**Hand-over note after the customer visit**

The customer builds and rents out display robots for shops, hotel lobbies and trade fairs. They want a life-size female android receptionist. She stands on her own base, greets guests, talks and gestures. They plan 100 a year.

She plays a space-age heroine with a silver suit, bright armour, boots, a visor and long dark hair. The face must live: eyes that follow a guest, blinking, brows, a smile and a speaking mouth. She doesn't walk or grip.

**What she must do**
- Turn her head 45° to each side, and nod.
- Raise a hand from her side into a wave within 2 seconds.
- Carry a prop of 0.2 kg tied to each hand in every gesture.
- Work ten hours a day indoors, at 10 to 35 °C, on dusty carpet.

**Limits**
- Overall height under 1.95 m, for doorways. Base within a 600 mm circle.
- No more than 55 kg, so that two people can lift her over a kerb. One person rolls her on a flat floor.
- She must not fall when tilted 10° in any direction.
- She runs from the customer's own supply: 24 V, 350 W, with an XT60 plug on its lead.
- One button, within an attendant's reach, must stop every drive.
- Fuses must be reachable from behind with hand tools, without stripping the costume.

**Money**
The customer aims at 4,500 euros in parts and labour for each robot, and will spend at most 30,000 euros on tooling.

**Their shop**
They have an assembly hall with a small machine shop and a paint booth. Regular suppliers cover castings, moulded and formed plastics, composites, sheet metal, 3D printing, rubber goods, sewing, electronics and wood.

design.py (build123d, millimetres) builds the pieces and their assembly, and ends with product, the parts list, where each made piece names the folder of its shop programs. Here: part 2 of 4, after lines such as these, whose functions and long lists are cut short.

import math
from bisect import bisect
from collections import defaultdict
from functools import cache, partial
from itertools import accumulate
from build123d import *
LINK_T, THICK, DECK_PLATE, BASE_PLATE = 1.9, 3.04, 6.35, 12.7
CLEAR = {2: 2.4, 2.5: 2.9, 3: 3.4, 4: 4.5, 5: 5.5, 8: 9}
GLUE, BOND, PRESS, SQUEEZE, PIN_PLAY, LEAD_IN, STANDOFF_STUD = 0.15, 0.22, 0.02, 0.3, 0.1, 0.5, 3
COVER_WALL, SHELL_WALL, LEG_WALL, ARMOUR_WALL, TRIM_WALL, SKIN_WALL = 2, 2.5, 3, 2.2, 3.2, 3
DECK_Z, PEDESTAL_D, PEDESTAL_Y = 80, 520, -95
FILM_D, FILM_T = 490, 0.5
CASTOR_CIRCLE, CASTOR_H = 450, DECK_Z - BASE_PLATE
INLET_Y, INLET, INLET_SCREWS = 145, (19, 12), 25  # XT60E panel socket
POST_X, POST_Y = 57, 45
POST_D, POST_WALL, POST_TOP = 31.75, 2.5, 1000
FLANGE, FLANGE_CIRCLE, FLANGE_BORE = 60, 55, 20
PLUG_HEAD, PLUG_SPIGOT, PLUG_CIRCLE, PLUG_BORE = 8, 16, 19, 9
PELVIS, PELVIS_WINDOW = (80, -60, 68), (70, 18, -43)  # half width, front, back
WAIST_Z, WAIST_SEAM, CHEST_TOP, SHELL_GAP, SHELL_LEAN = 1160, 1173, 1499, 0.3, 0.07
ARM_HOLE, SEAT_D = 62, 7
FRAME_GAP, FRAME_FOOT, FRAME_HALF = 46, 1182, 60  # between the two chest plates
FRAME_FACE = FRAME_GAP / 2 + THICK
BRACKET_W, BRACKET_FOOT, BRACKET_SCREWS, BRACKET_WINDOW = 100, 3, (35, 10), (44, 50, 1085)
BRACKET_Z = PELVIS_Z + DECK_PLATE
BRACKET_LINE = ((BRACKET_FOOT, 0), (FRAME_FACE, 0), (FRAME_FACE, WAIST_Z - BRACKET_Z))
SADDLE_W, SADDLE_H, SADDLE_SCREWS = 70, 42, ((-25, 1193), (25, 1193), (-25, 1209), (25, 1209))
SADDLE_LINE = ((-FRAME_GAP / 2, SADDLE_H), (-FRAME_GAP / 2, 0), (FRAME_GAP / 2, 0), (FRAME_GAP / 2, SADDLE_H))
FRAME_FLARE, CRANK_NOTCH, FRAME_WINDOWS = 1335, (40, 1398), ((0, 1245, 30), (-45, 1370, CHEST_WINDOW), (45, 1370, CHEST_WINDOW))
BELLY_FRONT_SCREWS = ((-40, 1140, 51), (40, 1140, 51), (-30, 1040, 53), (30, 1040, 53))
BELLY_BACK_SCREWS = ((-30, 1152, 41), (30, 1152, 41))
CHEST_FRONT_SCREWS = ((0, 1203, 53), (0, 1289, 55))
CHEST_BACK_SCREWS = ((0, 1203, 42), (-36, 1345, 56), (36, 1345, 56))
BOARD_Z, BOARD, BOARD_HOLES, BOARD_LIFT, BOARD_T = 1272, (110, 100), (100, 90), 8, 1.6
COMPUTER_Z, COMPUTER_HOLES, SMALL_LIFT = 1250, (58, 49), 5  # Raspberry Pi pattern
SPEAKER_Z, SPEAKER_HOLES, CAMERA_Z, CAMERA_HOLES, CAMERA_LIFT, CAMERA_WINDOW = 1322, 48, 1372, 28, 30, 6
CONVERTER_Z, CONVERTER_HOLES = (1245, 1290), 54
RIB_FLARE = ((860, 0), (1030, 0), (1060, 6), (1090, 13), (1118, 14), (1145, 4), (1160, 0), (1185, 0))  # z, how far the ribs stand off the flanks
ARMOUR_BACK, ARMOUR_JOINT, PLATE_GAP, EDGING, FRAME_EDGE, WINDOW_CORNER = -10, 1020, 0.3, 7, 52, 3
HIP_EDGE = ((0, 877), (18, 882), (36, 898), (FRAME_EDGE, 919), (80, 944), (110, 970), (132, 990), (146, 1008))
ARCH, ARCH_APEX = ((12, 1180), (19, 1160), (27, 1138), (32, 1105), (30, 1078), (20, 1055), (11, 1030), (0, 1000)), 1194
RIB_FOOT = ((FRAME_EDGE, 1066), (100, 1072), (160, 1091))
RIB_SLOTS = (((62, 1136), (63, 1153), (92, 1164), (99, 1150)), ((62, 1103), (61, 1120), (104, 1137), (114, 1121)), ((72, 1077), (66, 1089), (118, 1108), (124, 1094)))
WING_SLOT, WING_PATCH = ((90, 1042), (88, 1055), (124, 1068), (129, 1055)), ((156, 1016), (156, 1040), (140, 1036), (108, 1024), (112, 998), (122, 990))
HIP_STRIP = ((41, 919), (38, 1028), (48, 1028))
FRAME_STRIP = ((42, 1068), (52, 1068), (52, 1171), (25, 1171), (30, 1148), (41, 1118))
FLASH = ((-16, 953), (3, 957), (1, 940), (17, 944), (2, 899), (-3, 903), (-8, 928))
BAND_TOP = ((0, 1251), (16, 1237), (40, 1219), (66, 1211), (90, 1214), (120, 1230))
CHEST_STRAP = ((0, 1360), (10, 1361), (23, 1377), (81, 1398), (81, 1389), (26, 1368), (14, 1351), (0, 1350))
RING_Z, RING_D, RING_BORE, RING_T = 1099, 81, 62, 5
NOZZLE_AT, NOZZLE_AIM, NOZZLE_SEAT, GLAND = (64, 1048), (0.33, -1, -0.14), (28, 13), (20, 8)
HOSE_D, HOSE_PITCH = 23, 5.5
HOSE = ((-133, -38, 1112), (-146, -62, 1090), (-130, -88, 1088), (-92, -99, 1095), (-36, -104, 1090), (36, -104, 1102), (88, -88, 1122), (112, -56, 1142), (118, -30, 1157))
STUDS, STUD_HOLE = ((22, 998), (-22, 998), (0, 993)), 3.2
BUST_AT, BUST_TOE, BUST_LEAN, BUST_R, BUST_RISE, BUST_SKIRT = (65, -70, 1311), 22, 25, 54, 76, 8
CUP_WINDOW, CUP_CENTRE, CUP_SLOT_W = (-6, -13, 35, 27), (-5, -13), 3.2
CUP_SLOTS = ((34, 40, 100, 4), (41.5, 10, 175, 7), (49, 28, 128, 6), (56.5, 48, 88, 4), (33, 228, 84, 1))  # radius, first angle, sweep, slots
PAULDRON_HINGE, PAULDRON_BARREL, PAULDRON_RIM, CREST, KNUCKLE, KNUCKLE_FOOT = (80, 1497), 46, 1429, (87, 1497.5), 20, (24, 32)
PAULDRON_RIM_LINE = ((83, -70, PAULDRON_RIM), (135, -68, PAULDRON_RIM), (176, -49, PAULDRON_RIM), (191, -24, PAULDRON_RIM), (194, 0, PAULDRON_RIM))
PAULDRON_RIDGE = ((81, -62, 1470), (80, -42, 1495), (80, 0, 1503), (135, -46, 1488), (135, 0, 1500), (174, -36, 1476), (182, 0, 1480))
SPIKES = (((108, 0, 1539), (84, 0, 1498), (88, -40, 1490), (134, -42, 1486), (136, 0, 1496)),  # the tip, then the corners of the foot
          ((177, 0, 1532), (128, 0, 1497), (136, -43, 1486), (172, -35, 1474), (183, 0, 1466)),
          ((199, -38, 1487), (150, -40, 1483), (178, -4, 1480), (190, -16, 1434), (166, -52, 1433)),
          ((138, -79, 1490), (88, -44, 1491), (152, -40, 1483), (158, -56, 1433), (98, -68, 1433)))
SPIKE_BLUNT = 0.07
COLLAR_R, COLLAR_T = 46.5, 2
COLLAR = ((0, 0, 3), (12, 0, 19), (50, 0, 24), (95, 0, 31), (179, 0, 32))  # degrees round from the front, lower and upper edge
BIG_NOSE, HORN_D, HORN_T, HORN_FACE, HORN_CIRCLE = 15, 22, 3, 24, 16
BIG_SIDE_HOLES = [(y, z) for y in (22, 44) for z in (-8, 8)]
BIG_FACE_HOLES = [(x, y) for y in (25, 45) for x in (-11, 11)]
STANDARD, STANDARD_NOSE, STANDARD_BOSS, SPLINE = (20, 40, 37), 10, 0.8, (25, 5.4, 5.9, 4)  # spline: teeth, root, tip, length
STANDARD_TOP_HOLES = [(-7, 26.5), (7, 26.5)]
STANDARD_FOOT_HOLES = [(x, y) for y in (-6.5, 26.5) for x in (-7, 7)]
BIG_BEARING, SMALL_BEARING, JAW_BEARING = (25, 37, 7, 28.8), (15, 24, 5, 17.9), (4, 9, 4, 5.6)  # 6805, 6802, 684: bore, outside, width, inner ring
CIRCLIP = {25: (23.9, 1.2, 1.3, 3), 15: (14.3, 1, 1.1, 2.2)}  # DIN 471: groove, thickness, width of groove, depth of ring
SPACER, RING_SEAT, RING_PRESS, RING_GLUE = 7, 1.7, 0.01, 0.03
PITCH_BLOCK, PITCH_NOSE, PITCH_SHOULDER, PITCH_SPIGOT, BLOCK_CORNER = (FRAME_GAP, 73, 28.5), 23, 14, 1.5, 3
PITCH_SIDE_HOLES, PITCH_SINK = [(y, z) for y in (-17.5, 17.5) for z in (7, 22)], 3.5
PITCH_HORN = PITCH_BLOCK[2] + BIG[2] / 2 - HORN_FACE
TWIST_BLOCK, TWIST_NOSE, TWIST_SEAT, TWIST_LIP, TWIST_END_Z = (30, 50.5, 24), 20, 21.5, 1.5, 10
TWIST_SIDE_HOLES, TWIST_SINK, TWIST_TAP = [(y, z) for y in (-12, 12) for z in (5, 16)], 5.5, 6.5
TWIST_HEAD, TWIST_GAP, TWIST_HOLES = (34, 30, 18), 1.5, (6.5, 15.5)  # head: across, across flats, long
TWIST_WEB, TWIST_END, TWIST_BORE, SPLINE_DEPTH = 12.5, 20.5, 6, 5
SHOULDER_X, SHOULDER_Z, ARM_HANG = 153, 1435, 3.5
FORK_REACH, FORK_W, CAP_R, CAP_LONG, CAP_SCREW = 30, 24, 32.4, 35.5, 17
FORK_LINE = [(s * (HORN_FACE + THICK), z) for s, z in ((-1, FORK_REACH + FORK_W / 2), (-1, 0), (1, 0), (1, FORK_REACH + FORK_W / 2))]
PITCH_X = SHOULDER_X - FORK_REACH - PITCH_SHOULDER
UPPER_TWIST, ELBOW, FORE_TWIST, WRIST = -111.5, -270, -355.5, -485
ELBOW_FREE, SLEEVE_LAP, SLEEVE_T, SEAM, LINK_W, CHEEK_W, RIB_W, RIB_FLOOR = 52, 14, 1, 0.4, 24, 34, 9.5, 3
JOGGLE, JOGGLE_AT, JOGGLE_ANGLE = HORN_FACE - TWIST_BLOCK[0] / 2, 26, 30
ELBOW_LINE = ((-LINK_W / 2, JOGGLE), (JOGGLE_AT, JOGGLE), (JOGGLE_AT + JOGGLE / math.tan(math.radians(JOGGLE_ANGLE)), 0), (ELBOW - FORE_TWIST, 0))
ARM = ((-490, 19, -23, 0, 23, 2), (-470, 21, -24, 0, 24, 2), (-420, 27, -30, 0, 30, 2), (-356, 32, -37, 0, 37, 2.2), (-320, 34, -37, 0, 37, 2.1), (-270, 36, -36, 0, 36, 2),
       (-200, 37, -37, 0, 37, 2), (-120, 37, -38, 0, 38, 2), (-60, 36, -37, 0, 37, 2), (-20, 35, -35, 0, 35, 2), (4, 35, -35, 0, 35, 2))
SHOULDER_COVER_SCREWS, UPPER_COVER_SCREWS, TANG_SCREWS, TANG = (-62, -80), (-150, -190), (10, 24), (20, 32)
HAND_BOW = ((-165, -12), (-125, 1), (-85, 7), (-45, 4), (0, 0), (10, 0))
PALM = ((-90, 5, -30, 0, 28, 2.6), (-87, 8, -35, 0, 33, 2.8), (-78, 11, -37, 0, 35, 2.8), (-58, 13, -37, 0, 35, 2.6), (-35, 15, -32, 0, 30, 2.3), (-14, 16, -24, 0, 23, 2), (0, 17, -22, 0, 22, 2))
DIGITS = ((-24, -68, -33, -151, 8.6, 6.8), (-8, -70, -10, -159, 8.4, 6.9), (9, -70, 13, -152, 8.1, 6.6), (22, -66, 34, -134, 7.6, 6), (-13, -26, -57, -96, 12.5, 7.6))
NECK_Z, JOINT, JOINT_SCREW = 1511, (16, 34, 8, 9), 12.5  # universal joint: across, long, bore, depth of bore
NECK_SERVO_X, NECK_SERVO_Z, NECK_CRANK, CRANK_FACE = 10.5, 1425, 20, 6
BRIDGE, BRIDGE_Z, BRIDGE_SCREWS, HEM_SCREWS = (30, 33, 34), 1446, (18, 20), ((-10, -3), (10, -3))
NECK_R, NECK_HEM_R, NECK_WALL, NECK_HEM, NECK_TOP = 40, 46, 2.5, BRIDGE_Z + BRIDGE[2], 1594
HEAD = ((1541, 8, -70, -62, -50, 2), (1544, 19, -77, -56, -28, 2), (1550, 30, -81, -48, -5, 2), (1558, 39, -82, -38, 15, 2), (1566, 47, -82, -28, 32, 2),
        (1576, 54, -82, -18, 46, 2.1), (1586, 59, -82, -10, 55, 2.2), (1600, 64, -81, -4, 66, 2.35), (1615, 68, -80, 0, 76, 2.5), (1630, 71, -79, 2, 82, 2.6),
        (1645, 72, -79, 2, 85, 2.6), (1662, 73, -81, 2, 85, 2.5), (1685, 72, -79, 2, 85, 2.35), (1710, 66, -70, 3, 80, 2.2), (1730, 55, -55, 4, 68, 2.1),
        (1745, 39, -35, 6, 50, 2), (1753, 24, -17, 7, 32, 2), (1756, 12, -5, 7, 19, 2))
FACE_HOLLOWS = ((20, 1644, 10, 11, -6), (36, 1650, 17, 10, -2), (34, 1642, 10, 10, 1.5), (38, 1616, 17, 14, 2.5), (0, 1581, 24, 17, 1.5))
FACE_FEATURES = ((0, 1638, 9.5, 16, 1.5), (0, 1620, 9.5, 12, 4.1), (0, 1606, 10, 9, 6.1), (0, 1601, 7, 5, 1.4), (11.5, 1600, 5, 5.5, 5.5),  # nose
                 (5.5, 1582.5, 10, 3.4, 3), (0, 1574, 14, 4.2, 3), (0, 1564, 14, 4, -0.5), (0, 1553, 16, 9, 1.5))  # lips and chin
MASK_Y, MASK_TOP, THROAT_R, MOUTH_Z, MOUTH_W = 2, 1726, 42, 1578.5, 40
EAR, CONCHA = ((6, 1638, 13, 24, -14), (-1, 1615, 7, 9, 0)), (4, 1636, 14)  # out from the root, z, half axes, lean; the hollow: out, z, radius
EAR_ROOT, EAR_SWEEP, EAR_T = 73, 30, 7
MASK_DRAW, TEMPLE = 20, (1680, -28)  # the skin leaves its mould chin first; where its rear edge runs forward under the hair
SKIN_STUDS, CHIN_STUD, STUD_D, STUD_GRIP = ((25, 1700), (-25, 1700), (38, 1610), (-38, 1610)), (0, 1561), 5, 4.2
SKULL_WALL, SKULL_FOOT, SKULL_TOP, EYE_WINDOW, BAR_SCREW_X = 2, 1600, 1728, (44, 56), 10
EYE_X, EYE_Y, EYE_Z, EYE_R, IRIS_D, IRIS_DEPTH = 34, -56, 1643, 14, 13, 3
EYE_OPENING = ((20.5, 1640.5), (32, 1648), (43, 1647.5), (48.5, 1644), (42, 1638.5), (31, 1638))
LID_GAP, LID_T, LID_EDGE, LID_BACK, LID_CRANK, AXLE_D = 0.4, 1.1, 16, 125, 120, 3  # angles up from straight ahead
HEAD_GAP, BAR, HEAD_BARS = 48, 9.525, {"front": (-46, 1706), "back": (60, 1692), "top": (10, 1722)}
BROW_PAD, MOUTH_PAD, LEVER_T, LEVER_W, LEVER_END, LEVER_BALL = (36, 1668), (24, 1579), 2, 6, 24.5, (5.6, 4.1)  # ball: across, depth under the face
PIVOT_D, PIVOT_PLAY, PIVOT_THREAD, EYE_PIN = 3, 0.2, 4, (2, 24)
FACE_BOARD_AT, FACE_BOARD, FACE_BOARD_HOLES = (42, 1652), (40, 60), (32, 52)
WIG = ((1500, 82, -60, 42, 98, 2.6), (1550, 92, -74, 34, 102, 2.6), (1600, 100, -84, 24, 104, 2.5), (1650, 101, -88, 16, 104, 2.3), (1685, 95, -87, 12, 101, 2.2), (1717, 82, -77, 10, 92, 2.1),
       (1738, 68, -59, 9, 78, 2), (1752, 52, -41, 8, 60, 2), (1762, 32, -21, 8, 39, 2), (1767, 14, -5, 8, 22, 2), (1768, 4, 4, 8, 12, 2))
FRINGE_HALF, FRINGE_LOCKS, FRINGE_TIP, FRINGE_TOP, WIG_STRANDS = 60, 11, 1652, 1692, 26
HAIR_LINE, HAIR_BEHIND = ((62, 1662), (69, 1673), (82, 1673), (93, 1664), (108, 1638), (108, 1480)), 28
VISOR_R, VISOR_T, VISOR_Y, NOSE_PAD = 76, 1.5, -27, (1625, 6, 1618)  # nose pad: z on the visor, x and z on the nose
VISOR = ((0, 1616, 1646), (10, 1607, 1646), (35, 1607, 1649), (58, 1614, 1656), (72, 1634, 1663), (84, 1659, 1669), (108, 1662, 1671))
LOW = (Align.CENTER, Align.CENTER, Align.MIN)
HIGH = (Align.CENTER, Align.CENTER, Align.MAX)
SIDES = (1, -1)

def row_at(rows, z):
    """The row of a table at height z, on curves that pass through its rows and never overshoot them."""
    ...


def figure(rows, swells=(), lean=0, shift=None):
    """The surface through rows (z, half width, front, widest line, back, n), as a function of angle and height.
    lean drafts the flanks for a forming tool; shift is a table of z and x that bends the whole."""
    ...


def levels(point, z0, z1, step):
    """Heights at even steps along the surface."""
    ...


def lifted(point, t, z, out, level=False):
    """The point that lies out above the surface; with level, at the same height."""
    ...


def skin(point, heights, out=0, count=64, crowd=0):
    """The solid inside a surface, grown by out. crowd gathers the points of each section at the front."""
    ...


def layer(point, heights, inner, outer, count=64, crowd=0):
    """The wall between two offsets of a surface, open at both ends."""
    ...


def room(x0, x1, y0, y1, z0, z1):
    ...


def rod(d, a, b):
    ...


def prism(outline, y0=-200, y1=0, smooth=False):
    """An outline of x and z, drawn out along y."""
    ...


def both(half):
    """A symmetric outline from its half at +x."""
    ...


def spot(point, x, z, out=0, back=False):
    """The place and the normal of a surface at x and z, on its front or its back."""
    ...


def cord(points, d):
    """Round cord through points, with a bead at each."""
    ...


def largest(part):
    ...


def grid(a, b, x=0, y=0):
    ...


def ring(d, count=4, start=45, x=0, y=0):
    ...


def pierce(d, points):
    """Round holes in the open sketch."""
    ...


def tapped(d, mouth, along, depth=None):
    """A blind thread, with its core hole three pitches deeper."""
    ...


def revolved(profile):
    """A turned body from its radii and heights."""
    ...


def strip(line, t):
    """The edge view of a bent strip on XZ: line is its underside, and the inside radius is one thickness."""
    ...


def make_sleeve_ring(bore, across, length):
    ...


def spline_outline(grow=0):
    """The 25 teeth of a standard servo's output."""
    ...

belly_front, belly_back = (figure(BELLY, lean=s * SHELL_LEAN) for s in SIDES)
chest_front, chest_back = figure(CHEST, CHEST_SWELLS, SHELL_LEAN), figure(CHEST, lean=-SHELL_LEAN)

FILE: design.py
# ---------------------------------------------------------------- armour, printed here


def girdle_point(t, z):
    x, y, z = belly_front(t, z)
    return x + row_at(RIB_FLARE, z)[0] * math.sin(t) ** 7, y, z


@cache
def girdle(level=0):
    """The wall that the waist and hip armour is cut from; level 1 lies on level 0."""
    inner = GLUE + level * (ARMOUR_WALL + GLUE)
    return layer(girdle_point, levels(girdle_point, 868, WAIST_SEAM + 4, 6), inner, inner + (TRIM_WALL if level else ARMOUR_WALL), 80)


def plate(wall, outline, windows=(), holes=(), slots=()):
    """A plate of armour: an outline with windows and round holes, cut from the front of a wall."""
    with BuildPart() as pattern:
        with BuildSketch(Plane.XZ.offset(-ARMOUR_BACK)):
            Polygon(*outline, align=None)
            for window in windows:
                Polygon(*window, align=None, mode=Mode.SUBTRACT)
            for slot in slots:
                with BuildLine():
                    FilletPolyline(*slot, radius=WINDOW_CORNER, close=True)
                make_face(mode=Mode.SUBTRACT)
            for x, z, d in holes:
                pierce(d, [(x, z)])
        extrude(amount=120, dir=(0, -1, 0))
    return largest(wall & pattern.part)


def rivet_holes(screws):
    return [(x, z, SEAT_D) for x, z, _ in screws]


@cache
def girdle_solid():
    return skin(girdle_point, levels(girdle_point, 1020, WAIST_SEAM + 4, 6), ARMOUR_WALL + 2 * GLUE, 80)


def make_belly_frame():
    """The pointed arch over the belly, with the half disc that fills the ring."""
    top = WAIST_SEAM - 0.75
    upper = [*(p for p in ARCH if p[1] > RING_Z), (ARCH[3][0], RING_Z - 2)]
    lower = [(ARCH[5][0] + 2, RING_Z - RING_BORE / 2 - 6), *ARCH[5:]]
    return plate(girdle(), both([(FRAME_EDGE, top), (FRAME_EDGE, ARMOUR_JOINT)]), [both(upper), both(lower)], rivet_holes(BELLY_FRONT_SCREWS))


def make_hip_plate():
    return plate(girdle(), both([(FRAME_EDGE, ARMOUR_JOINT - PLATE_GAP), *HIP_EDGE[3::-1]]), [both(ARCH)], [(x, z, STUD_HOLE) for x, z in STUDS])


@cache
def make_left_hip_wing():
    edge = FRAME_EDGE + PLATE_GAP
    return plate(girdle(), [(edge, RIB_FOOT[0][1]), (edge, HIP_EDGE[3][1]), *HIP_EDGE[4:], (160, 1030), *RIB_FOOT[:0:-1]], slots=[WING_SLOT])


@cache
def make_left_rib_plate():
    edge, top = FRAME_EDGE + PLATE_GAP, WAIST_SEAM - 0.75
    return plate(girdle(), [(edge, top), *((max(x, edge), z + PLATE_GAP) for x, z in RIB_FOOT), (160, top)], slots=RIB_SLOTS)


def make_hip_trim():
    """The mirror strips down the hip plate, and its edging."""
    return plate(girdle(1), both([(0, HIP_EDGE[0][1] + EDGING), *((x - 2, z + EDGING) for x, z in HIP_EDGE[1:3]), *HIP_STRIP, *HIP_EDGE[3::-1]]))


@cache
def make_left_wing_trim():
    edge = [(x + PLATE_GAP, z) for x, z in HIP_EDGE[3:]]
    return plate(girdle(1), [*edge, *WING_PATCH, *((x, z + EDGING) for x, z in edge[2::-1])])


@cache
def make_left_frame_strip():
    return plate(girdle(1), FRAME_STRIP, holes=rivet_holes(BELLY_FRONT_SCREWS))


def make_flash():
    return plate(girdle(1), FLASH)


def ring_plane():
    return Plane.XZ.shift_origin((0, 0, RING_Z)).offset(-spot(girdle_point, 0, RING_Z - RING_BORE / 2, ARMOUR_WALL + 2 * GLUE)[0].Y)


def make_belly_ring():
    with BuildPart() as ring:
        with BuildSketch():
            Circle(RING_D / 2)
            Circle(RING_BORE / 2, mode=Mode.SUBTRACT)
        extrude(amount=RING_T)
        fillet(ring.edges().group_by(Axis.Z)[-1], 2.5)
    return ring.part


def nozzle_plane(side=1):
    p, aim = spot(girdle_point, *NOZZLE_AT, ARMOUR_WALL)[0], Vector(NOZZLE_AIM).normalized()
    p += aim * NOZZLE_SEAT[1]
    return Plane((side * p.X, p.Y, p.Z), z_dir=(side * aim.X, aim.Y, aim.Z))


@cache
def make_left_nozzle_seat():
    with BuildPart() as seat:
        with Locations(nozzle_plane()):
            Cylinder(NOZZLE_SEAT[0] / 2, 2 * NOZZLE_SEAT[1], align=HIGH)
            Cylinder(GLAND[0] / 2 + 0.1, GLAND[1] + 0.5, align=HIGH, mode=Mode.SUBTRACT)
        add(girdle_solid(), mode=Mode.SUBTRACT)
    return largest(seat.part)


def make_nozzle():
    """A white nylon cable gland M20."""
    with BuildPart() as gland:
        with BuildSketch(Plane.XZ):
            with BuildLine():
                Polyline((6.5, 29), (6.5, -GLAND[1]), (GLAND[0] / 2, -GLAND[1]), (GLAND[0] / 2, 9), (13, 9), (13, 21))
                ThreePointArc((13, 21), (11.8, 25.8), (8.5, 29))
                Line((8.5, 29), (6.5, 29))
            make_face()
        revolve(axis=Axis.Z)
        for z, high in ((0, 5), (9, 8)):
            with BuildSketch(Plane.XY.offset(z)):
                RegularPolygon(13.5, 6, major_radius=False)
                Circle(8, mode=Mode.SUBTRACT)
            extrude(amount=high)
    return gland.part


@cache
def hose_plane(u):
    path = Edge.make_spline(HOSE)
    return Plane(path @ u, x_dir=(path % u).cross(Vector(0.1, 0, 1)), z_dir=path % u)


def make_hose():
    """Corrugated hose."""
    ribs = 2 * round(Edge.make_spline(HOSE).length / HOSE_PITCH)
    outside, inside = ([Edge.make_circle(HOSE_D / 2 - wall - 1.6 * (k % 2), hose_plane(k / ribs)) for k in range(ribs + 1)] for wall in (0, 1))
    walls = [Face.make_surface_from_curves(a, b) for rings in (outside, inside) for a, b in zip(rings, rings[1:])]
    return Solid(Shell([*walls, *(Face(Wire([outside[k]]), [Wire([inside[k]])]) for k in (0, -1))])).fix()


def hose_socket(end):
    """A cup for one end of the hose, on a foot that follows the rib plate."""
    mouth = hose_plane(end)
    cup = Plane(mouth.origin, z_dir=mouth.z_dir * (1 - 2 * end))
    inward = Vector(-cup.origin.X, -cup.origin.Y, 0).normalized()
    with BuildPart() as socket:
        with Locations(cup.offset(-2.2)):
            Cylinder(HOSE_D / 2 + 1.8, 8, align=LOW)
        add(rod(10, cup.origin, cup.origin + inward * 30))
        with Locations(cup.offset(-GLUE)):
            Cylinder(HOSE_D / 2 + 0.3, 20, align=LOW, mode=Mode.SUBTRACT)
        add(girdle_solid(), mode=Mode.SUBTRACT)
    return largest(socket.part)


def make_right_hose_socket():
    return hose_socket(0)


def make_left_hose_socket():
    return hose_socket(1)


@cache
def chest_wall(inner=0, outer=ARMOUR_WALL):
    """The wall that the armour of the chest is cut from."""
    return layer(chest_front, levels(chest_front, WAIST_SEAM - 3, 1410, 6), BOND + inner, BOND + outer, 80)


def hemmed(outline, edge, holes=()):
    """A plate of the waist band, with its upper edge raised."""
    with BuildPart() as band:
        add(plate(chest_wall(), outline, holes=holes))
        add(plate(chest_wall(1, 2 * ARMOUR_WALL), [*((x, z + 1) for x, z in edge), *((x, z - 4) for x, z in reversed(edge))]))
    return band.part


@cache
def chest_solid():
    return skin(chest_front, levels(chest_front, 1230, CHEST_TOP + 3, 6), GLUE, 88)


def make_band_clasp():
    foot = WAIST_SEAM + 0.75
    x, z = BAND_TOP[1]
    return hemmed(both([*BAND_TOP[:2], (x, foot), (ARCH[0][0] + 1, foot), (0, ARCH_APEX)]), [(0.1 - x, z), BAND_TOP[0], (x - 0.1, z)], rivet_holes(CHEST_FRONT_SCREWS))


@cache
def make_left_waist_band():
    edge, foot = BAND_TOP[1][0] + PLATE_GAP, WAIST_SEAM + 0.75
    return hemmed([(edge, foot), (edge, BAND_TOP[1][1]), *BAND_TOP[2:], (BAND_TOP[-1][0], foot)], [(edge + 0.1, BAND_TOP[1][1]), *BAND_TOP[2:-1], (BAND_TOP[-1][0] - 13, BAND_TOP[-1][1] - 7)])


def make_chest_strap():
    return plate(chest_wall(0, TRIM_WALL), both(CHEST_STRAP))


def bust_place(side=1):
    return Pos(side * BUST_AT[0], *BUST_AT[1:]) * Rot(0, 0, side * BUST_TOE)


def dome(inner, outer):
    """A hollow egg that leans back into the chest, and is fitted to it."""
    with BuildPart() as shell:
        for r, mode in ((outer, Mode.ADD), (inner, Mode.SUBTRACT)):
            lean = Plane.YZ.rotated((-BUST_LEAN, 0, 0))
            with BuildSketch(lean):
                with BuildLine():
                    side = Spline([(r * math.cos(a), (r + (BUST_RISE - BUST_R) * max(math.sin(a), 0)) * math.sin(a)) for a in (math.radians(d) for d in range(-90, 91, 15))], tangents=[(1, 0), (-1, 0)])
                    Line(side @ 0, side @ 1)
                make_face()
            revolve(axis=Axis((0, 0, 0), lean.y_dir), mode=mode)
        add([chest_solid().moved(bust_place().inverse()), room(-99, 99, BUST_SKIRT, 99, -99, 99)], mode=Mode.SUBTRACT)
    return largest(shell.part)


@cache
def make_left_bust_form():
    return dome(BUST_R - COVER_WALL, BUST_R)


@cache
def make_left_chest_cup():
    """The mirror lattice round the white dome."""
    with BuildPart() as cup:
        add(dome(BUST_R + GLUE, BUST_R + ARMOUR_WALL))
        with BuildSketch(Plane.XZ):
            with Locations(CUP_WINDOW[:2]):
                Ellipse(*CUP_WINDOW[2:])
            for radius, start, sweep, count in CUP_SLOTS:
                for k in range(count):
                    SlotArc(Edge.make_circle(radius, Plane.XY.shift_origin((*CUP_CENTRE, 0)), start + sweep * k / count + 4, start + sweep * (k + 1) / count - 4), CUP_SLOT_W)
        extrude(amount=BUST_R + 9, mode=Mode.SUBTRACT)
    return largest(cup.part)


@cache
def pauldron_form():
    """The front half of the spiked shoulder piece."""
    base = [*PAULDRON_RIM_LINE, *PAULDRON_RIDGE]
    hollow = [(x - 3 * (x > 150) - 10 * (x < 90), min(y + 3, -1), z - 3 - 2 * (z == PAULDRON_RIM)) for x, y, z in base]
    with BuildPart() as half:
        ConvexPolyhedron(base, align=None)
        for tip, *foot in SPIKES:
            ConvexPolyhedron([*foot, *(Vector(tip) + (Vector(p) - Vector(tip)) * SPIKE_BLUNT for p in foot)], align=None)
        add(cord([(x, y, z + 2) for x, y, z in [*PAULDRON_RIM_LINE[::-1], *PAULDRON_RIDGE[:3]]], 5))
        ConvexPolyhedron(hollow + [(x, 5, z) for x, _, z in hollow], align=None, mode=Mode.SUBTRACT)
        for spike in SPIKES:
            middle = sum(map(Vector, spike[1:]), Vector()) / 4
            inside = [middle + (Vector(p) - middle) * 0.84 for p in spike]
            ConvexPolyhedron(inside + [p + (Vector(SHOULDER_X - 20, -15, SHOULDER_Z) - middle) * 0.3 for p in inside[1:]], align=None, mode=Mode.SUBTRACT)
        x, z = PAULDRON_HINGE
        add(room(SHOULDER_X - 14, SHOULDER_X - 6, -3, 0, SHOULDER_Z + CAP_R, z - 2))  # rests on the shoulder cap
        add(rod(8, (x, -PAULDRON_BARREL, z), (x, 0, z)))
        add([room(0, 250, 0, 20, 1400, 1600), room(0, 250, -99, 20, 1400, PAULDRON_RIM), room(x - 10, x + 9, -KNUCKLE / 2 - 0.4, 1, z - 12, z + 12),
             rod(AXLE_D + 0.4, (x, -99, z), (x, 0, z))], mode=Mode.SUBTRACT)
    return largest(half.part)


def crest_room(gap=0):
    """The two upper spikes are a piece of their own"""
    return room(CREST[0] + gap, 250, -99, 99, CREST[1] + gap, 1600)


def make_pauldron():
    with BuildPart() as skirt:
        add(pauldron_form())
        add(crest_room(), mode=Mode.SUBTRACT)
        mirror(about=Plane.XZ)
    return skirt.part


def make_pauldron_crest():
    with BuildPart() as crest:
        add(pauldron_form())
        add(crest_room(0.05), mode=Mode.INTERSECT)
        mirror(about=Plane.XZ)
    return crest.part


@cache
def make_left_knuckle():
    """Its foot lies on the front shell only."""
    (x, z), (width, length) = PAULDRON_HINGE, KNUCKLE_FOOT
    with BuildPart() as knuckle:
        with BuildSketch(Plane.XZ):
            with Locations((x, z)):
                Circle(4.5)
                Rectangle(9, 20, align=(Align.CENTER, Align.MAX))
                Circle((AXLE_D + PIVOT_PLAY) / 2, mode=Mode.SUBTRACT)
        extrude(amount=KNUCKLE / 2, both=True)
        add(skin(chest_front, levels(chest_front, 1440, CHEST_TOP + 3, 5), GLUE + TRIM_WALL, 88) & room(x - width / 2, x + width / 2, -length, -1, z - 45, z))
        add([chest_solid(), room(x - 9, x + 9, -0.5, KNUCKLE, z - 25, z - 9)], mode=Mode.SUBTRACT)
    return largest(knuckle.part)


def rolled(radius, thickness, edges):
    """A band rolled about z, symmetric about -y. edges: degrees round from the front, lower and upper edge."""
    rows = [(-a, low, high) for a, low, high in reversed(edges) if a] + list(edges)
    flat = [(radius * math.radians(a), low) for a, low, _ in rows] + [(radius * math.radians(a), high) for a, _, high in reversed(rows)]

    def at(r, s, z):
        return Vector(r * math.sin(s / radius), -r * math.cos(s / radius), z)

    def side(r, a, b):
        return Edge.make_spline([at(r, a[0] + (b[0] - a[0]) * k / 8, a[1] + (b[1] - a[1]) * k / 8) for k in range(9)])

    walls = [Face.make_surface_from_curves(side(radius - 1, a, b), side(radius + thickness + 1, a, b)) for a, b in zip(flat, flat[1:] + flat[:1])]
    with BuildPart() as tube:
        with BuildSketch(Plane.XY.offset(min(r[1] for r in rows) - 5).rotated((0, 0, 90))):
            Circle(radius + thickness)
            Circle(radius, mode=Mode.SUBTRACT)
        extrude(amount=max(r[2] for r in rows) - min(r[1] for r in rows) + 10)
    parts = tube.part.split(Shell(walls), Keep.ALL)
    return min(parts, key=lambda p: p.bounding_box().size.Z)


def make_visor():
    return rolled(VISOR_R, VISOR_T, VISOR)


def make_nose_pad():
    """Carries the visor on both sides of the nose."""
    high, x, z = NOSE_PAD
    root = Vector(0, VISOR_Y - VISOR_R + 2.2, high)
    with BuildPart() as pad:
        add(rod(2 * VISOR_R - GLUE, (0, VISOR_Y, high - 4), (0, VISOR_Y, high + 4)) & room(-5, 5, -120, root.Y + 1, high - 5, high + 5))
        for s in SIDES:
            foot = spot(face_point, s * x, z, 2.2 - SQUEEZE)[0]
            add([rod(2.4, root + Vector(2.5 * s, 0, 0), foot), Solid.make_sphere(2.2, Plane(foot))])
    return pad.part


def make_collar():
    return rolled(COLLAR_R, COLLAR_T, COLLAR)


def make_neck_skin():
    with BuildPart() as neck:
        with BuildSketch(Plane.XZ):
            with BuildLine():
                run = [(NECK_HEM_R, NECK_HEM), (NECK_HEM_R - 0.3, NECK_HEM + 10), (NECK_R + 1, NECK_Z + 14), (NECK_R, NECK_TOP)]
                for wall in (0, NECK_WALL):
                    Polyline(*[(r - wall, z) for r, z in run[:2]])
                    Spline([(r - wall, z) for r, z in run[1:3]], tangents=[(-0.03, 1), (-0.015, 1)])
                    Polyline(*[(r - wall, z) for r, z in run[2:]])
                for r, z in (run[0], run[-1]):
                    Line((r, z), (r - NECK_WALL, z))
            make_face()
        revolve(axis=Axis.Z)
    return neck.part


# ---------------------------------------------------------------- arm covers and hands

arm_point = figure(ARM)


def arm_wall(z0, z1, under=0, thickness=COVER_WALL):
    return layer(arm_point, levels(arm_point, z0, z1, 8), -under - thickness, -under, 48)


def facing(x, y):
    """The plane at x or y that looks away from the arm's axis."""
    return Plane((x, y, 0), x_dir=(0, 0, 1), z_dir=(x, y, 0))


def cover(z0, z1, ribs, under=0):
    """A tube of the arm's shape with ribs: each a plane, two heights and the heights of its screws."""
    with BuildPart() as inside:
        for plane, low, high, _ in ribs:
            with Locations(plane * Pos((low + high) / 2, 0)):
                Box(high - low, RIB_W, 25, align=LOW)
        add(skin(arm_point, levels(arm_point, z0 - 1, z1 + 1, 8), -under - COVER_WALL / 2, 48), mode=Mode.INTERSECT)
    with BuildPart() as tube:
        add(arm_wall(z0, z1, under))
        add(inside.part)
        for plane, _, _, screws in ribs:
            for z in screws:
                with Locations(plane * Pos(z, 0, -1)):
                    Cylinder(CLEAR[3] / 2, 30, align=LOW, mode=Mode.SUBTRACT)
                with Locations(plane * Pos(z, 0, RIB_FLOOR)):
                    Cylinder(3.2, 30, align=LOW, mode=Mode.SUBTRACT)
    return tube.part


def make_shoulder_cover():
    face, foot = TWIST_BLOCK[0] / 2 + THICK, UPPER_TWIST + SEAM
    with BuildPart() as tube:
        add(cover(foot, -2, [(facing(-face, 0), foot + 2, -52, SHOULDER_COVER_SCREWS), (facing(face + 0.2, 0), foot + 2, -52, ())]))
        add(room(-50, 14, -50, 50, -15, 5), mode=Mode.SUBTRACT)  # room for the fork
    return tube.part


def make_upper_arm_cover():
    """The rear half; turned round, it is the front half."""
    foot = ELBOW + ELBOW_FREE
    with BuildPart() as half:
        add(cover(foot, UPPER_TWIST - SEAM, [(facing(0, TWIST_HEAD[1] / 2 + THICK), foot + SLEEVE_LAP, -140, UPPER_COVER_SCREWS)], SLEEVE_T + GLUE))
        add(room(-50, 50, -50, SEAM / 2, ELBOW, 0), mode=Mode.SUBTRACT)
    return half.part


def make_elbow_cover():
    foot, middle = FORE_TWIST + SEAM, FORE_TWIST + TWIST_END_Z
    return cover(foot, ELBOW - ELBOW_FREE, [(facing(0, -TWIST_NOSE), foot + 2, middle + 8, [middle]), (facing(0, TWIST_BLOCK[1] - TWIST_NOSE + 0.1), foot + 2, middle + 8, ())], SLEEVE_T + GLUE)


def make_elbow_sleeve():
    """The suit's stretch sleeve over the elbow."""
    return arm_wall(FORE_TWIST + SEAM, ELBOW + ELBOW_FREE + SLEEVE_LAP, 0, SLEEVE_T)


def make_upper_sleeve():
    return arm_wall(ELBOW + ELBOW_FREE + SLEEVE_LAP + GLUE, UPPER_TWIST - SEAM, 0, SLEEVE_T)


def make_forearm():
    """Two bulkheads fit round the head of the twist shaft, and take a side load off its screws."""
    across, flats, length = TWIST_HEAD
    top, face, foot = FORE_TWIST - SEAM, flats / 2, FORE_TWIST - TWIST_GAP - length
    with BuildPart() as inside:
        with BuildSketch(*[Plane.XY.offset(z) for z in (foot, foot + length - COVER_WALL - 0.5)]):
            Circle(across / 2 + 0.15)
            with Locations((0.1, 0)):
                Rectangle(flats + 0.2, 2 * across, mode=Mode.INTERSECT)
        head = extrude(amount=COVER_WALL, mode=Mode.PRIVATE)
        add([room(-40, 40, -40, 40, z, z + COVER_WALL) for z in (foot, foot + length - COVER_WALL - 0.5)])
        add(head, mode=Mode.SUBTRACT)
        add(room(-30, 30, -TANG[0] / 2 - 3, TANG[0] / 2 + 3, WRIST + 1, WRIST + TANG[1] + 2))
        add(skin(arm_point, levels(arm_point, WRIST, top, 8), -COVER_WALL / 2, 48), mode=Mode.INTERSECT)
    with BuildPart() as tube:
        add(inside.part)
        add(cover(WRIST, top, [(facing(-face, 0), foot - 3, top - 1, [FORE_TWIST - z for z in TWIST_HOLES]), (facing(face + 0.2, 0), foot - 3, top - 1, ())]))
        add(room(-THICK / 2, THICK / 2 + 0.2, -TANG[0] / 2 - 0.2, TANG[0] / 2 + 0.2, WRIST, WRIST + 50), mode=Mode.SUBTRACT)
        for z in TANG_SCREWS:
            add([rod(CLEAR[3], (0, 0, WRIST + z), (-30, 0, WRIST + z)), rod(6.4, (-THICK / 2 - RIB_FLOOR, 0, WRIST + z), (-30, 0, WRIST + z))], mode=Mode.SUBTRACT)
        for z in TWIST_HOLES:
            add(rod(6.4, (-face - RIB_FLOOR, 0, FORE_TWIST - z), (-40, 0, FORE_TWIST - z)), mode=Mode.SUBTRACT)
    return tube.part


def make_shoulder_cap():
    """Rides on the fork, and fills the top of the shoulder."""
    inner, cheek = CAP_R - 1.7, HORN_FACE + THICK
    with BuildPart() as cap:
        with BuildSketch():
            with BuildLine():
                Polyline((0, inner), (-CAP_LONG, inner), (-CAP_LONG, CAP_R), (0, CAP_R))
                for r in (inner, CAP_R):
                    CenterArc((0, 0), r, 0, 90)
                Line((inner, 0), (CAP_R, 0))
            make_face()
        revolve(axis=Axis.X)
        for s in SIDES:
            add(rod(9, (-CAP_SCREW, s * cheek, 0), (-CAP_SCREW, s * (inner + 1), 0)))
            add([rod(CLEAR[3], (-CAP_SCREW, 0, 0), (-CAP_SCREW, s * 40, 0)), rod(6.4, (-CAP_SCREW, s * (cheek + 2), 0), (-CAP_SCREW, s * 40, 0))], mode=Mode.SUBTRACT)
        add([room(-50, 50, -50, 50, -50, -FORK_W / 2), room(8, 50, -21.5, 21.5, -50, 22), room(-50, FORK_W / 2 + 0.5, -cheek - 1.9, cheek + 1.9, -50, -5)], mode=Mode.SUBTRACT)
    return cap.part


def digit(y0, z0, y1, z1, r0, r1):
    """A finger or thumb, tapering from its root to a round tip."""
    slant = math.hypot(y1 - y0, z1 - z0) / (z0 - z1)

    def point(t, z):
        f = (z0 - z) / (z0 - z1)
        tip = max(1 - (z - z1) / (1.3 * r1), 0)
        r = (r0 + (r1 - r0) * f) * math.sqrt(1 - min(tip, 0.99) ** 2) * (1 - 0.45 * math.exp(-(8 * f) ** 2))
        return row_at(HAND_BOW, z)[0] + r * math.sin(t), y0 + (y1 - y0) * f - r * slant * math.cos(t), z
    return skin(point, levels(point, z1 + 0.2, z0, 1.8), count=24)


def make_hand_core():
    """The plate in the palm, with the tang that goes into the wrist."""
    with BuildPart() as core:
        with BuildSketch(Plane.YZ):
            Polygon(*both([(TANG[0] / 2, TANG[1]), (TANG[0] / 2, -14), (18, -40), (18, -58)]), align=None)
            fillet(vertices(), 3)
            with Locations(*[(y, -46) for y in (-9, 9)], (0, -26)):
                Circle(4.5, mode=Mode.SUBTRACT)
            with Locations(*[(0, z) for z in TANG_SCREWS]):
                Circle(3 / 2, mode=Mode.SUBTRACT)
        extrude(amount=THICK / 2, both=True)
    return core.part


@cache
def hand_form():
    palm = figure(PALM, shift=HAND_BOW)
    with BuildPart() as hand:
        add(skin(palm, levels(palm, PALM[0][0], -0.3, 2.5), count=48))
        for row in DIGITS:
            add(digit(*row))
    return hand.part


@cache
def make_left_hand():
    with BuildPart() as hand:
        add(hand_form())
        add(make_hand_core(), mode=Mode.SUBTRACT)
    return hand.part


# ---------------------------------------------------------------- face, skull and wig

face_point, skull_point = figure(HEAD, FACE_HOLLOWS + FACE_FEATURES), figure(HEAD, FACE_HOLLOWS)


@cache
def skull_form(depth):
    """The head without nose and lips, so far under the skin's surface."""
    return skin(skull_point, levels(skull_point, 1544 + depth, HEAD[-1][0] - 0.5, 3.2), -depth, 96, 0.45)


def mask_side():
    """All that lies in front of the skin's rear edge, which the ears sweep back."""
    with BuildPart() as front:
        with BuildSketch(Plane.XY.offset(1500)):
            Polygon(*both([(120, -150), (120, MASK_Y + (120 - EAR_ROOT) * math.tan(math.radians(EAR_SWEEP))), (EAR_ROOT + 2, MASK_Y + 2 * math.tan(math.radians(EAR_SWEEP))), (EAR_ROOT, MASK_Y)]), align=None)
        extrude(amount=300)
    return front.part


def ear():
    plane = Plane((EAR_ROOT, MASK_Y + 0.5, 0), x_dir=(math.cos(math.radians(EAR_SWEEP)), math.sin(math.radians(EAR_SWEEP)), 0), z_dir=(math.sin(math.radians(EAR_SWEEP)), -math.cos(math.radians(EAR_SWEEP)), 0))
    with BuildPart() as shell:
        with BuildSketch(plane):
            for u, z, a, b, turn in EAR:
                with Locations((u, z)):
                    Ellipse(a, b, rotation=turn)
        extrude(amount=EAR_T, dir=Vector(0, -1, 0).rotate(Axis.X, MASK_DRAW))
        with Locations(plane * Pos(*CONCHA[:2], EAR_T + CONCHA[2] - 4)):
            add(Solid.make_sphere(CONCHA[2]), mode=Mode.SUBTRACT)
    return shell.part


@cache
def face_form():
    with BuildPart() as face:
        add(skin(face_point, levels(face_point, HEAD[0][0], MASK_TOP + 6, 1.5), count=128, crowd=0.68))
        add([ear(), ear().mirror(Plane.YZ)])
    return face.part


def skin_studs(holes=False):
    """The buttons on the back of the skin, or the narrower holes that they are pulled through."""
    roots = [spot(skull_point, x, z)[0] for x, z in (*SKIN_STUDS, CHIN_STUD)]
    return [rod(STUD_GRIP if holes else STUD_D, p + Vector(0, 0 if holes else 2, 0), p + Vector(0, 11, 0)) for p in roots]


def dimple(x, z):
    """Takes the ball of a lever in the back of the skin."""
    centre, normal = spot(skull_point, x, z, -LEVER_BALL[1])
    return Solid.make_sphere(LEVER_BALL[0] / 2 + 0.1, Plane(centre, z_dir=normal))


@cache
def face_room():
    """All that the skin leaves free: the skull, the eye sockets, the openings of eyes and mouth, and the throat."""
    with BuildPart() as free:
        add(skull_form(SKIN_WALL))
        add(skin_studs(), mode=Mode.SUBTRACT)
        add(rod(2 * THROAT_R, (0, 0, 1530), (0, 0, NECK_TOP + 2)))
        for s in SIDES:
            add(Solid.make_sphere(EYE_R + LID_GAP + LID_T + 0.4, Plane((s * EYE_X, EYE_Y, EYE_Z), z_dir=(0, 1, 0))))
            add([dimple(s * x, z) for x, z in (BROW_PAD, MOUTH_PAD)])
            add(prism([(s * x, z) for x, z in EYE_OPENING], -100, EYE_Y, smooth=True))
        with BuildSketch(Plane.XZ.offset(70)):
            with Locations((0, MOUTH_Z)):
                SlotOverall(MOUTH_W, 1.2)
        extrude(amount=30)
    return free.part


def mask_extent():
    with BuildPart() as extent:
        with BuildSketch(Plane.YZ):
            Polygon((-120, 1525), (40, 1525), (40, TEMPLE[0]), (MASK_Y, TEMPLE[0]), (TEMPLE[1], MASK_TOP), (-120, MASK_TOP), align=None)
        extrude(amount=110, both=True)
        add(mask_side(), mode=Mode.INTERSECT)
    return extent.part


def make_face_skin():
    with BuildPart() as mask:
        add(face_form())
        add(mask_extent(), mode=Mode.INTERSECT)
        add(face_room(), mode=Mode.SUBTRACT)
    return largest(mask.part)

def skull_part(keep, bar, way):
    """A part of the skull, with two bosses that reach one of the cross bars."""
    y, z = HEAD_BARS[bar]
    seats = [Vector(s * BAR_SCREW_X, y, z) + Vector(way) * (BAR / 2) for s in SIDES]
    with BuildPart() as bosses:
        add([rod(10, p, p + Vector(way) * 40) for p in seats])
        add(skull_form(SKIN_WALL + GLUE + SKULL_WALL / 2), mode=Mode.INTERSECT)
    with BuildPart() as part:
        add(skull_form(SKIN_WALL + GLUE) & keep)
        add(skull_form(SKIN_WALL + GLUE + SKULL_WALL), mode=Mode.SUBTRACT)
        add(bosses.part)
        add([cut for p in seats for cut in (rod(CLEAR[3], p, p + Vector(way) * 45), rod(6.4, p + Vector(way) * RIB_FLOOR, p + Vector(way) * 45))], mode=Mode.SUBTRACT)
    return part.part


def make_skull_front():
    with BuildPart() as skull:
        add(skull_part(room(-90, 90, -100, MASK_Y - 2, SKULL_FOOT, SKULL_TOP), "front", (0, -1, 0)))
        with BuildSketch(Plane.XZ.offset(30)):
            with Locations(*[(s * EYE_X, EYE_Z + 9) for s in SIDES]):
                RectangleRounded(*EYE_WINDOW, 9)
        extrude(amount=70, mode=Mode.SUBTRACT)
        add(skin_studs(holes=True)[:-1], mode=Mode.SUBTRACT)
    return skull.part


def make_skull_back():
    return skull_part(room(-90, 90, MASK_Y, 100, SKULL_FOOT, SKULL_TOP), "back", (0, 1, 0))


def make_skull_cap():
    return skull_part(room(-90, 90, -100, 100, SKULL_TOP + 0.3, 1800), "top", (0, 0, 1))


def wig_lining(t, z):
    return (*tuple(lifted(figure(HEAD), t, min(max(z, FRINGE_TOP - 18), HEAD[-3][0]), 0.4, level=True))[:2], z)


def wig_point(t, z):
    """The hair lies close at the temples, where it is combed back behind the ears."""
    x, y, z = figure(WIG)(t, z)
    strands = 1 + 0.008 * math.cos(WIG_STRANDS * t)
    combed = 0.8 * math.exp(-((abs(math.degrees(t)) - 66) / 21) ** 2 - ((z - 1665) / 42) ** 2)
    return Vector(x * strands, WIG[-1][3] + (y - WIG[-1][3]) * strands, z) * (1 - combed) + Vector(wig_lining(t, z)) * combed


def make_wig():
    """Long dark hair with a fringe, on a cap that is taped to the skull."""
    step = 2 * FRINGE_HALF / FRINGE_LOCKS
    fringe = [p for k in range(FRINGE_LOCKS) for x in [-FRINGE_HALF + k * step] for tip in [FRINGE_TIP + abs(x + step / 2) / 7]
              for p in ((x + 0.2, FRINGE_TOP - 14 * (k % 2)), (x + 1.6, tip + 5), (x + step / 2, tip), (x + step - 1.6, tip + 5), (x + step - 0.2, FRINGE_TOP - 14 * ((k + 1) % 2)))]
    with BuildPart() as wig:
        add(skin(wig_point, levels(figure(WIG), WIG[0][0], WIG[-1][0], 7), count=6 * WIG_STRANDS))
        add(skin(wig_lining, levels(wig_lining, WIG[0][0] - 5, SKULL_TOP + 1, 5), count=72), mode=Mode.SUBTRACT)
        add(skull_form(SKIN_WALL) & room(-90, 90, -100, 100, SKULL_TOP + 0.2, 1800), mode=Mode.SUBTRACT)
        opening = prism([*((-x, z) for x, z in reversed(HAIR_LINE)), *fringe[1:-1], *HAIR_LINE], -150, 60) & mask_side().moved(Pos(0, 0.8, -30))
        add(opening, mode=Mode.SUBTRACT)
        with BuildSketch(Plane.YZ):
            Polygon((MASK_Y, SKULL_FOOT), (MASK_Y, WIG[0][0] - 1), (HAIR_BEHIND, WIG[0][0] - 1), align=None)
        extrude(amount=110, both=True, mode=Mode.SUBTRACT)
    return largest(wig.part)


# ---------------------------------------------------------------- pedestal, posts and trunk frame

POSTS = [(s * POST_X, POST_Y) for s in SIDES]
CASTORS = ring(CASTOR_CIRCLE, y=PEDESTAL_Y)
FLANGE_HOLES = [p for x, y in POSTS for p in ring(FLANGE_CIRCLE, x=x, y=y)]
PLUG_HOLES = [p for x, y in POSTS for p in ring(PLUG_CIRCLE, 3, 90, x, y)]
INLET_HOLES = [(s * INLET_SCREWS / 2, INLET_Y) for s in SIDES]
SHOULDER_HOLES = [(s * (PITCH_X - z), SHOULDER_Z - y) for y, z in PITCH_SIDE_HOLES for s in SIDES]
NECK_SERVO_HOLES = [(s * NECK_SERVO_X + x, NECK_SERVO_Z - y) for x, y in STANDARD_FOOT_HOLES for s in SIDES]
BRIDGE_HOLES = grid(*BRIDGE_SCREWS, y=BRIDGE_Z + BRIDGE[2] / 2)


def make_pedestal_plate():
    with BuildPart() as plate:
        with BuildSketch():
            with Locations((0, PEDESTAL_Y)):
                Circle(PEDESTAL_D / 2)
            with Locations((0, INLET_Y)):
                Rectangle(*INLET, mode=Mode.SUBTRACT)
            pierce(FLANGE_BORE, POSTS)
            pierce(CLEAR[8], FLANGE_HOLES)
            pierce(8, CASTORS)
            pierce(3, INLET_HOLES)
        extrude(amount=BASE_PLATE)
    return plate.part


def make_pedestal_film():
    with BuildPart() as film:
        with BuildSketch():
            with Locations((0, PEDESTAL_Y)):
                Circle(FILM_D / 2)
            with Locations(*POSTS):
                RectangleRounded(FLANGE + 1, FLANGE + 1, 4, mode=Mode.SUBTRACT)
            with Locations((0, INLET_Y)):
                RectangleRounded(INLET_SCREWS + 11, INLET[1] + 6, 4, mode=Mode.SUBTRACT)
        extrude(amount=FILM_T)
    return film.part


def make_foot_flange():
    with BuildPart() as flange:
        with BuildSketch():
            RectangleRounded(FLANGE, FLANGE, 4)
            Circle(FLANGE_BORE / 2, mode=Mode.SUBTRACT)
            pierce(8, ring(FLANGE_CIRCLE))
        extrude(amount=BASE_PLATE)
    return flange.part


def make_leg_post():
    return make_sleeve_ring(POST_D - 2 * POST_WALL, POST_D, POST_TOP - DECK_Z - BASE_PLATE)


def plug_profile():
    head, spigot = POST_D / 2 - 0.4, POST_D / 2 - POST_WALL - 0.15
    return [(spigot - 1, -PLUG_SPIGOT), (spigot, 1 - PLUG_SPIGOT), (spigot, 0), (head, 0), (head, PLUG_HEAD)]


def make_post_plug():
    with BuildPart() as plug:
        add(revolved([(PLUG_BORE / 2, -PLUG_SPIGOT), *plug_profile(), (PLUG_BORE / 2, PLUG_HEAD)]))
        add([cut for x, y in ring(PLUG_CIRCLE, 3, 90) for cut in tapped(5, (x, y, PLUG_HEAD), (0, 0, -1))], mode=Mode.SUBTRACT)
    return plug.part


def make_pelvis_plate():
    half, front, back = PELVIS
    with BuildPart() as plate:
        with BuildSketch():
            with Locations((0, (front + back) / 2)):
                RectangleRounded(2 * half, back - front, 14)
            with Locations((0, PELVIS_WINDOW[2])):
                SlotOverall(*PELVIS_WINDOW[:2], mode=Mode.SUBTRACT)
            pierce(PLUG_BORE, POSTS)
            pierce(CLEAR[5], PLUG_HOLES)
            pierce(5, grid(2 * BRACKET_SCREWS[0], 2 * BRACKET_SCREWS[1]))
        extrude(amount=DECK_PLATE)
    return plate.part


def make_waist_bracket():
    with BuildPart() as bracket:
        extrude(strip(BRACKET_LINE, THICK), amount=BRACKET_W / 2, both=True)
        with BuildSketch(Plane.YZ.shift_origin((0, 0, -BRACKET_Z)).offset(FRAME_FACE)):
            with Locations((0, BRACKET_WINDOW[2])):
                RectangleRounded(*BRACKET_WINDOW[:2], 8)
            with Locations(*[(y, WAIST_Z - z) for y, z in PITCH_SIDE_HOLES]):
                Circle(CLEAR[4] / 2)
            with Locations(*[(x, z) for x, z, _ in BELLY_FRONT_SCREWS + BELLY_BACK_SCREWS]):
                Circle(3 / 2)
        extrude(amount=-THICK, mode=Mode.SUBTRACT)
        with Locations(*[(BRACKET_SCREWS[1], s * BRACKET_SCREWS[0], THICK) for s in SIDES]):
            Hole(CLEAR[5] / 2, THICK)
    return bracket.part


def make_waist_saddle():
    with BuildPart() as saddle:
        extrude(strip(SADDLE_LINE, THICK), amount=SADDLE_W / 2, both=True)
        with Locations(*ring(HORN_CIRCLE)):
            Hole(CLEAR[3] / 2)
        with Locations(*[Plane.YZ * Pos(x, z - WAIST_Z - PITCH_SHOULDER) for x, z in SADDLE_SCREWS]):
            Hole(3 / 2)
    return saddle.part


def chest_plate(top, standoffs, holes):
    """x and z of the figure lie on x and y."""
    low, high = SHOULDER_Z + PITCH_NOSE - PITCH_BLOCK[1], SHOULDER_Z + PITCH_NOSE
    with BuildPart() as plate:
        with BuildSketch():
            Polygon(*both([(FRAME_HALF, FRAME_FOOT), (FRAME_HALF, FRAME_FLARE), (PITCH_X, low + 10), (PITCH_X, high), *top]), align=None)
            fillet(vertices(), 7)
            pierce(CLEAR[4], SHOULDER_HOLES)
            pierce(CLEAR[3], SADDLE_SCREWS)
            pierce(3, [(x, z) for x, z, _ in standoffs])
            for x, z, d in FRAME_WINDOWS:
                pierce(d, [(x, z)])
            for d, points in holes:
                pierce(d, points)
        extrude(amount=THICK)
    return plate.part


def ears(holes, z):
    return [(s * holes / 2, z) for s in SIDES]


def make_front_chest_plate():
    return chest_plate([(CRANK_NOTCH[0], SHOULDER_Z + PITCH_NOSE), CRANK_NOTCH], CHEST_FRONT_SCREWS,
                       [(2.5, grid(*COMPUTER_HOLES, y=COMPUTER_Z)), (2, grid(CAMERA_HOLES, CAMERA_HOLES, y=CAMERA_Z)),
                        (3, [*ears(SPEAKER_HOLES, SPEAKER_Z), *(p for z in CONVERTER_Z for p in ears(CONVERTER_HOLES, z))])])


def make_rear_chest_plate():
    return chest_plate([(BRIDGE[0], SHOULDER_Z + PITCH_NOSE), (BRIDGE[0] / 2 + 2, NECK_HEM)], CHEST_BACK_SCREWS,
                       [(3, grid(*BOARD_HOLES, y=BOARD_Z)), (CLEAR[2.5], NECK_SERVO_HOLES), (CLEAR[4], BRIDGE_HOLES)])


def bare_board(size, holes, d):
    with BuildPart() as board:
        with BuildSketch():
            RectangleRounded(*size, 3)
            pierce(d + 0.2, grid(*holes))
        extrude(amount=BOARD_T)
    return board.part


def make_motion_board():
    return bare_board(BOARD, BOARD_HOLES, 3)


def make_face_board():
    return bare_board(FACE_BOARD, FACE_BOARD_HOLES, 2.5)


# ---------------------------------------------------------------- bearing units: z runs from the outer face toward the servo


def stack(bearing):
    return 2 * bearing[2] + SPACER


def lip_bore(bearing):
    return bearing[1] - 2 * RING_SEAT


def make_pitch_block():
    width, length, height = PITCH_BLOCK
    seat = (BIG_BEARING[1] - RING_PRESS) / 2
    with BuildPart() as block:
        with BuildSketch():
            with Locations((0, length / 2 - PITCH_NOSE)):
                RectangleRounded(width, length, BLOCK_CORNER)
            Circle(lip_bore(BIG_BEARING) / 2, mode=Mode.SUBTRACT)
            pierce(CLEAR[3], BIG_FACE_HOLES)
        extrude(amount=height)
        add(revolved([(0, 0), (seat + LEAD_IN, 0), (seat, LEAD_IN), (seat, stack(BIG_BEARING)), (0, stack(BIG_BEARING))]), mode=Mode.SUBTRACT)  # M7 for two 6805
        with Locations(*BIG_FACE_HOLES):
            Cylinder(3, PITCH_SINK, align=LOW, mode=Mode.SUBTRACT)
        add([cut for y, z in PITCH_SIDE_HOLES for s in SIDES for cut in tapped(4, (s * width / 2, y, z), (-s, 0, 0))], mode=Mode.SUBTRACT)
    return block.part


def journal(bearing, start, end):
    """The profile of a shaft from its shoulder, under both bearings and the circlip, to its end."""
    r, top = (bearing[0] + RING_PRESS) / 2, start + stack(bearing)  # k5
    groove, _, width, _ = CIRCLIP[bearing[0]]
    return [(bearing[3] / 2 - 0.1, start), (r, start), (r, top), (groove / 2, top), (groove / 2, top + width), (r, top + width), (r, end - 0.3), (r - 0.3, end)]


def make_pitch_shaft():
    end, recess = PITCH_HORN + PITCH_SPIGOT, HORN_D / 2 + 0.05
    with BuildPart() as shaft:
        add(revolved([(0, -PITCH_SHOULDER), (BIG_BEARING[3] / 2 - 0.1, -PITCH_SHOULDER), *journal(BIG_BEARING, 0, end), (recess, end), (recess, PITCH_HORN), (0, PITCH_HORN)]))
        with Locations(*ring(HORN_CIRCLE)):
            Hole(CLEAR[3] / 2)
    return shaft.part


def spacer_sizes(bearing):
    return lip_bore(bearing), bearing[1] - 0.1, SPACER


def make_pitch_spacer():
    return make_sleeve_ring(*spacer_sizes(BIG_BEARING))


def make_twist_spacer():
    return make_sleeve_ring(*spacer_sizes(SMALL_BEARING))


def make_twist_block():
    width, length, height = TWIST_BLOCK
    seat = (SMALL_BEARING[1] - RING_PRESS) / 2
    with BuildPart() as block:
        with BuildSketch():
            with Locations((0, length / 2 - TWIST_NOSE)):
                RectangleRounded(width, length, BLOCK_CORNER + 1)
            Circle(lip_bore(SMALL_BEARING) / 2, mode=Mode.SUBTRACT)
            pierce(CLEAR[2.5], STANDARD_TOP_HOLES)
        extrude(amount=height)
        with Locations((0, 0, TWIST_SEAT)):
            Box(STANDARD[0] + 0.2, 2 * length, height, align=LOW, mode=Mode.SUBTRACT)  # takes the servo's torque
        add(revolved([(0, TWIST_LIP), (seat, TWIST_LIP), (seat, height - LEAD_IN), (seat + LEAD_IN, height), (0, height)]), mode=Mode.SUBTRACT)  # M7 for two 6802
        with Locations(*STANDARD_TOP_HOLES):
            Cylinder(2.5, TWIST_SINK, align=LOW, mode=Mode.SUBTRACT)
        add([cut for y, z in TWIST_SIDE_HOLES for s in SIDES for cut in tapped(3, (s * width / 2, y, z), (-s, 0, 0), TWIST_TAP)], mode=Mode.SUBTRACT)
        add(rod(3, (0, -TWIST_NOSE, TWIST_END_Z), (0, 0, TWIST_END_Z)), mode=Mode.SUBTRACT)
    return block.part


def make_twist_shaft():
    across, flats, length = TWIST_HEAD
    foot = -TWIST_GAP - length
    with BuildPart() as shaft:
        add(revolved([(TWIST_BORE / 2, foot), (across / 2, foot), (across / 2, -TWIST_GAP), (SMALL_BEARING[3] / 2 - 0.1, -TWIST_GAP), *journal(SMALL_BEARING, TWIST_LIP, TWIST_END),
                      (SPLINE[1] / 2, TWIST_END), (SPLINE[1] / 2, TWIST_END - SPLINE_DEPTH), (CLEAR[3] / 2, TWIST_END - SPLINE_DEPTH), (CLEAR[3] / 2, TWIST_WEB), (TWIST_BORE / 2, TWIST_WEB)]))
        Box(flats, 2 * across, 4 * length, mode=Mode.INTERSECT)
        with BuildSketch(Plane.XY.offset(TWIST_END)):
            Polygon(*spline_outline(0.06), align=None)
        extrude(amount=-SPLINE[3], mode=Mode.SUBTRACT)
        add([cut for z in TWIST_HOLES for s in SIDES for cut in tapped(3, (s * flats / 2, 0, -z), (-s, 0, 0))], mode=Mode.SUBTRACT)
    return shaft.part


# ---------------------------------------------------------------- arm links


def make_shoulder_fork():
    with BuildPart() as fork:
        extrude(strip(FORK_LINE, THICK), amount=FORK_W / 2, both=True)
        with BuildSketch(Plane.YZ):
            with Locations((0, FORK_REACH)):
                Circle(FORK_W / 2)
                Rectangle(FORK_W, FORK_REACH, align=(Align.CENTER, Align.MAX))
            pierce(CLEAR[3], ring(HORN_CIRCLE, y=FORK_REACH))
            pierce(3, [(0, FORK_REACH - CAP_SCREW)])
        extrude(amount=FORK_REACH, both=True, mode=Mode.INTERSECT)
        with Locations(*ring(HORN_CIRCLE)):
            Hole(CLEAR[3] / 2)
    return fork.part


def make_shoulder_plate():
    """Joins the roll servo to the twist block."""
    top = 6 - BIG_SIDE_HOLES[0][0]
    with BuildPart() as plate:
        with BuildSketch():
            with Locations((0, (top + UPPER_TWIST) / 2)):
                RectangleRounded(CHEEK_W, top - UPPER_TWIST, 4)
            pierce(CLEAR[3], [*((z, -y) for y, z in BIG_SIDE_HOLES), *((y, UPPER_TWIST + z) for y, z in TWIST_SIDE_HOLES)])
            pierce(3, [(0, z) for z in SHOULDER_COVER_SCREWS])
        extrude(amount=THICK)
    return plate.part


def make_upper_arm_link():
    """Joins the twist shaft to the elbow servo."""
    top, foot = UPPER_TWIST - TWIST_GAP, ELBOW + BIG_SIDE_HOLES[0][0] - 6
    with BuildPart() as plate:
        with BuildSketch():
            with Locations((0, (top + foot) / 2)):
                RectangleRounded(LINK_W + 1, top - foot, 4)
            pierce(CLEAR[3], [*((z, ELBOW + y) for y, z in BIG_SIDE_HOLES), *((0, UPPER_TWIST - z) for z in TWIST_HOLES)])
            pierce(3, [(0, z) for z in UPPER_COVER_SCREWS])
        extrude(amount=THICK)
    return plate.part


def make_elbow_cheek():
    """Joggled from the elbow's horn to the twist block; x runs down the forearm."""
    end, flare = ELBOW_LINE[-1][0], ELBOW_LINE[2][0] + 8
    with BuildPart() as cheek:
        extrude(strip(ELBOW_LINE, THICK), amount=CHEEK_W / 2, both=True)
        with BuildSketch():
            half = [(0, LINK_W / 2), (flare, LINK_W / 2), (flare + 10, CHEEK_W / 2), (end, CHEEK_W / 2)]
            Polygon(*half, *((x, -y) for x, y in reversed(half)), align=None)
            fillet(vertices().group_by(Axis.X)[-1], 3)
            Circle(LINK_W / 2)
            pierce(CLEAR[3], [*ring(HORN_CIRCLE), *((end - z, y) for y, z in TWIST_SIDE_HOLES)])
        extrude(amount=JOGGLE + THICK, mode=Mode.INTERSECT)
    return cheek.part


# ---------------------------------------------------------------- neck


def make_neck_bridge():
    width, length, height = BRIDGE
    with BuildPart() as block:
        with BuildSketch():
            with Locations((0, (FRAME_GAP - length) / 2)):
                RectangleRounded(width, length, 2)
            Circle((JOINT[2] - PRESS) / 2, mode=Mode.SUBTRACT)
        extrude(amount=height)
        add([cut for x, z in BRIDGE_HOLES for cut in tapped(4, (x, FRAME_GAP / 2, z - BRIDGE_Z), (0, -1, 0))], mode=Mode.SUBTRACT)
        add([cut for x, y in HEM_SCREWS for cut in tapped(3, (x, y, height), (0, 0, -1))], mode=Mode.SUBTRACT)
    return block.part
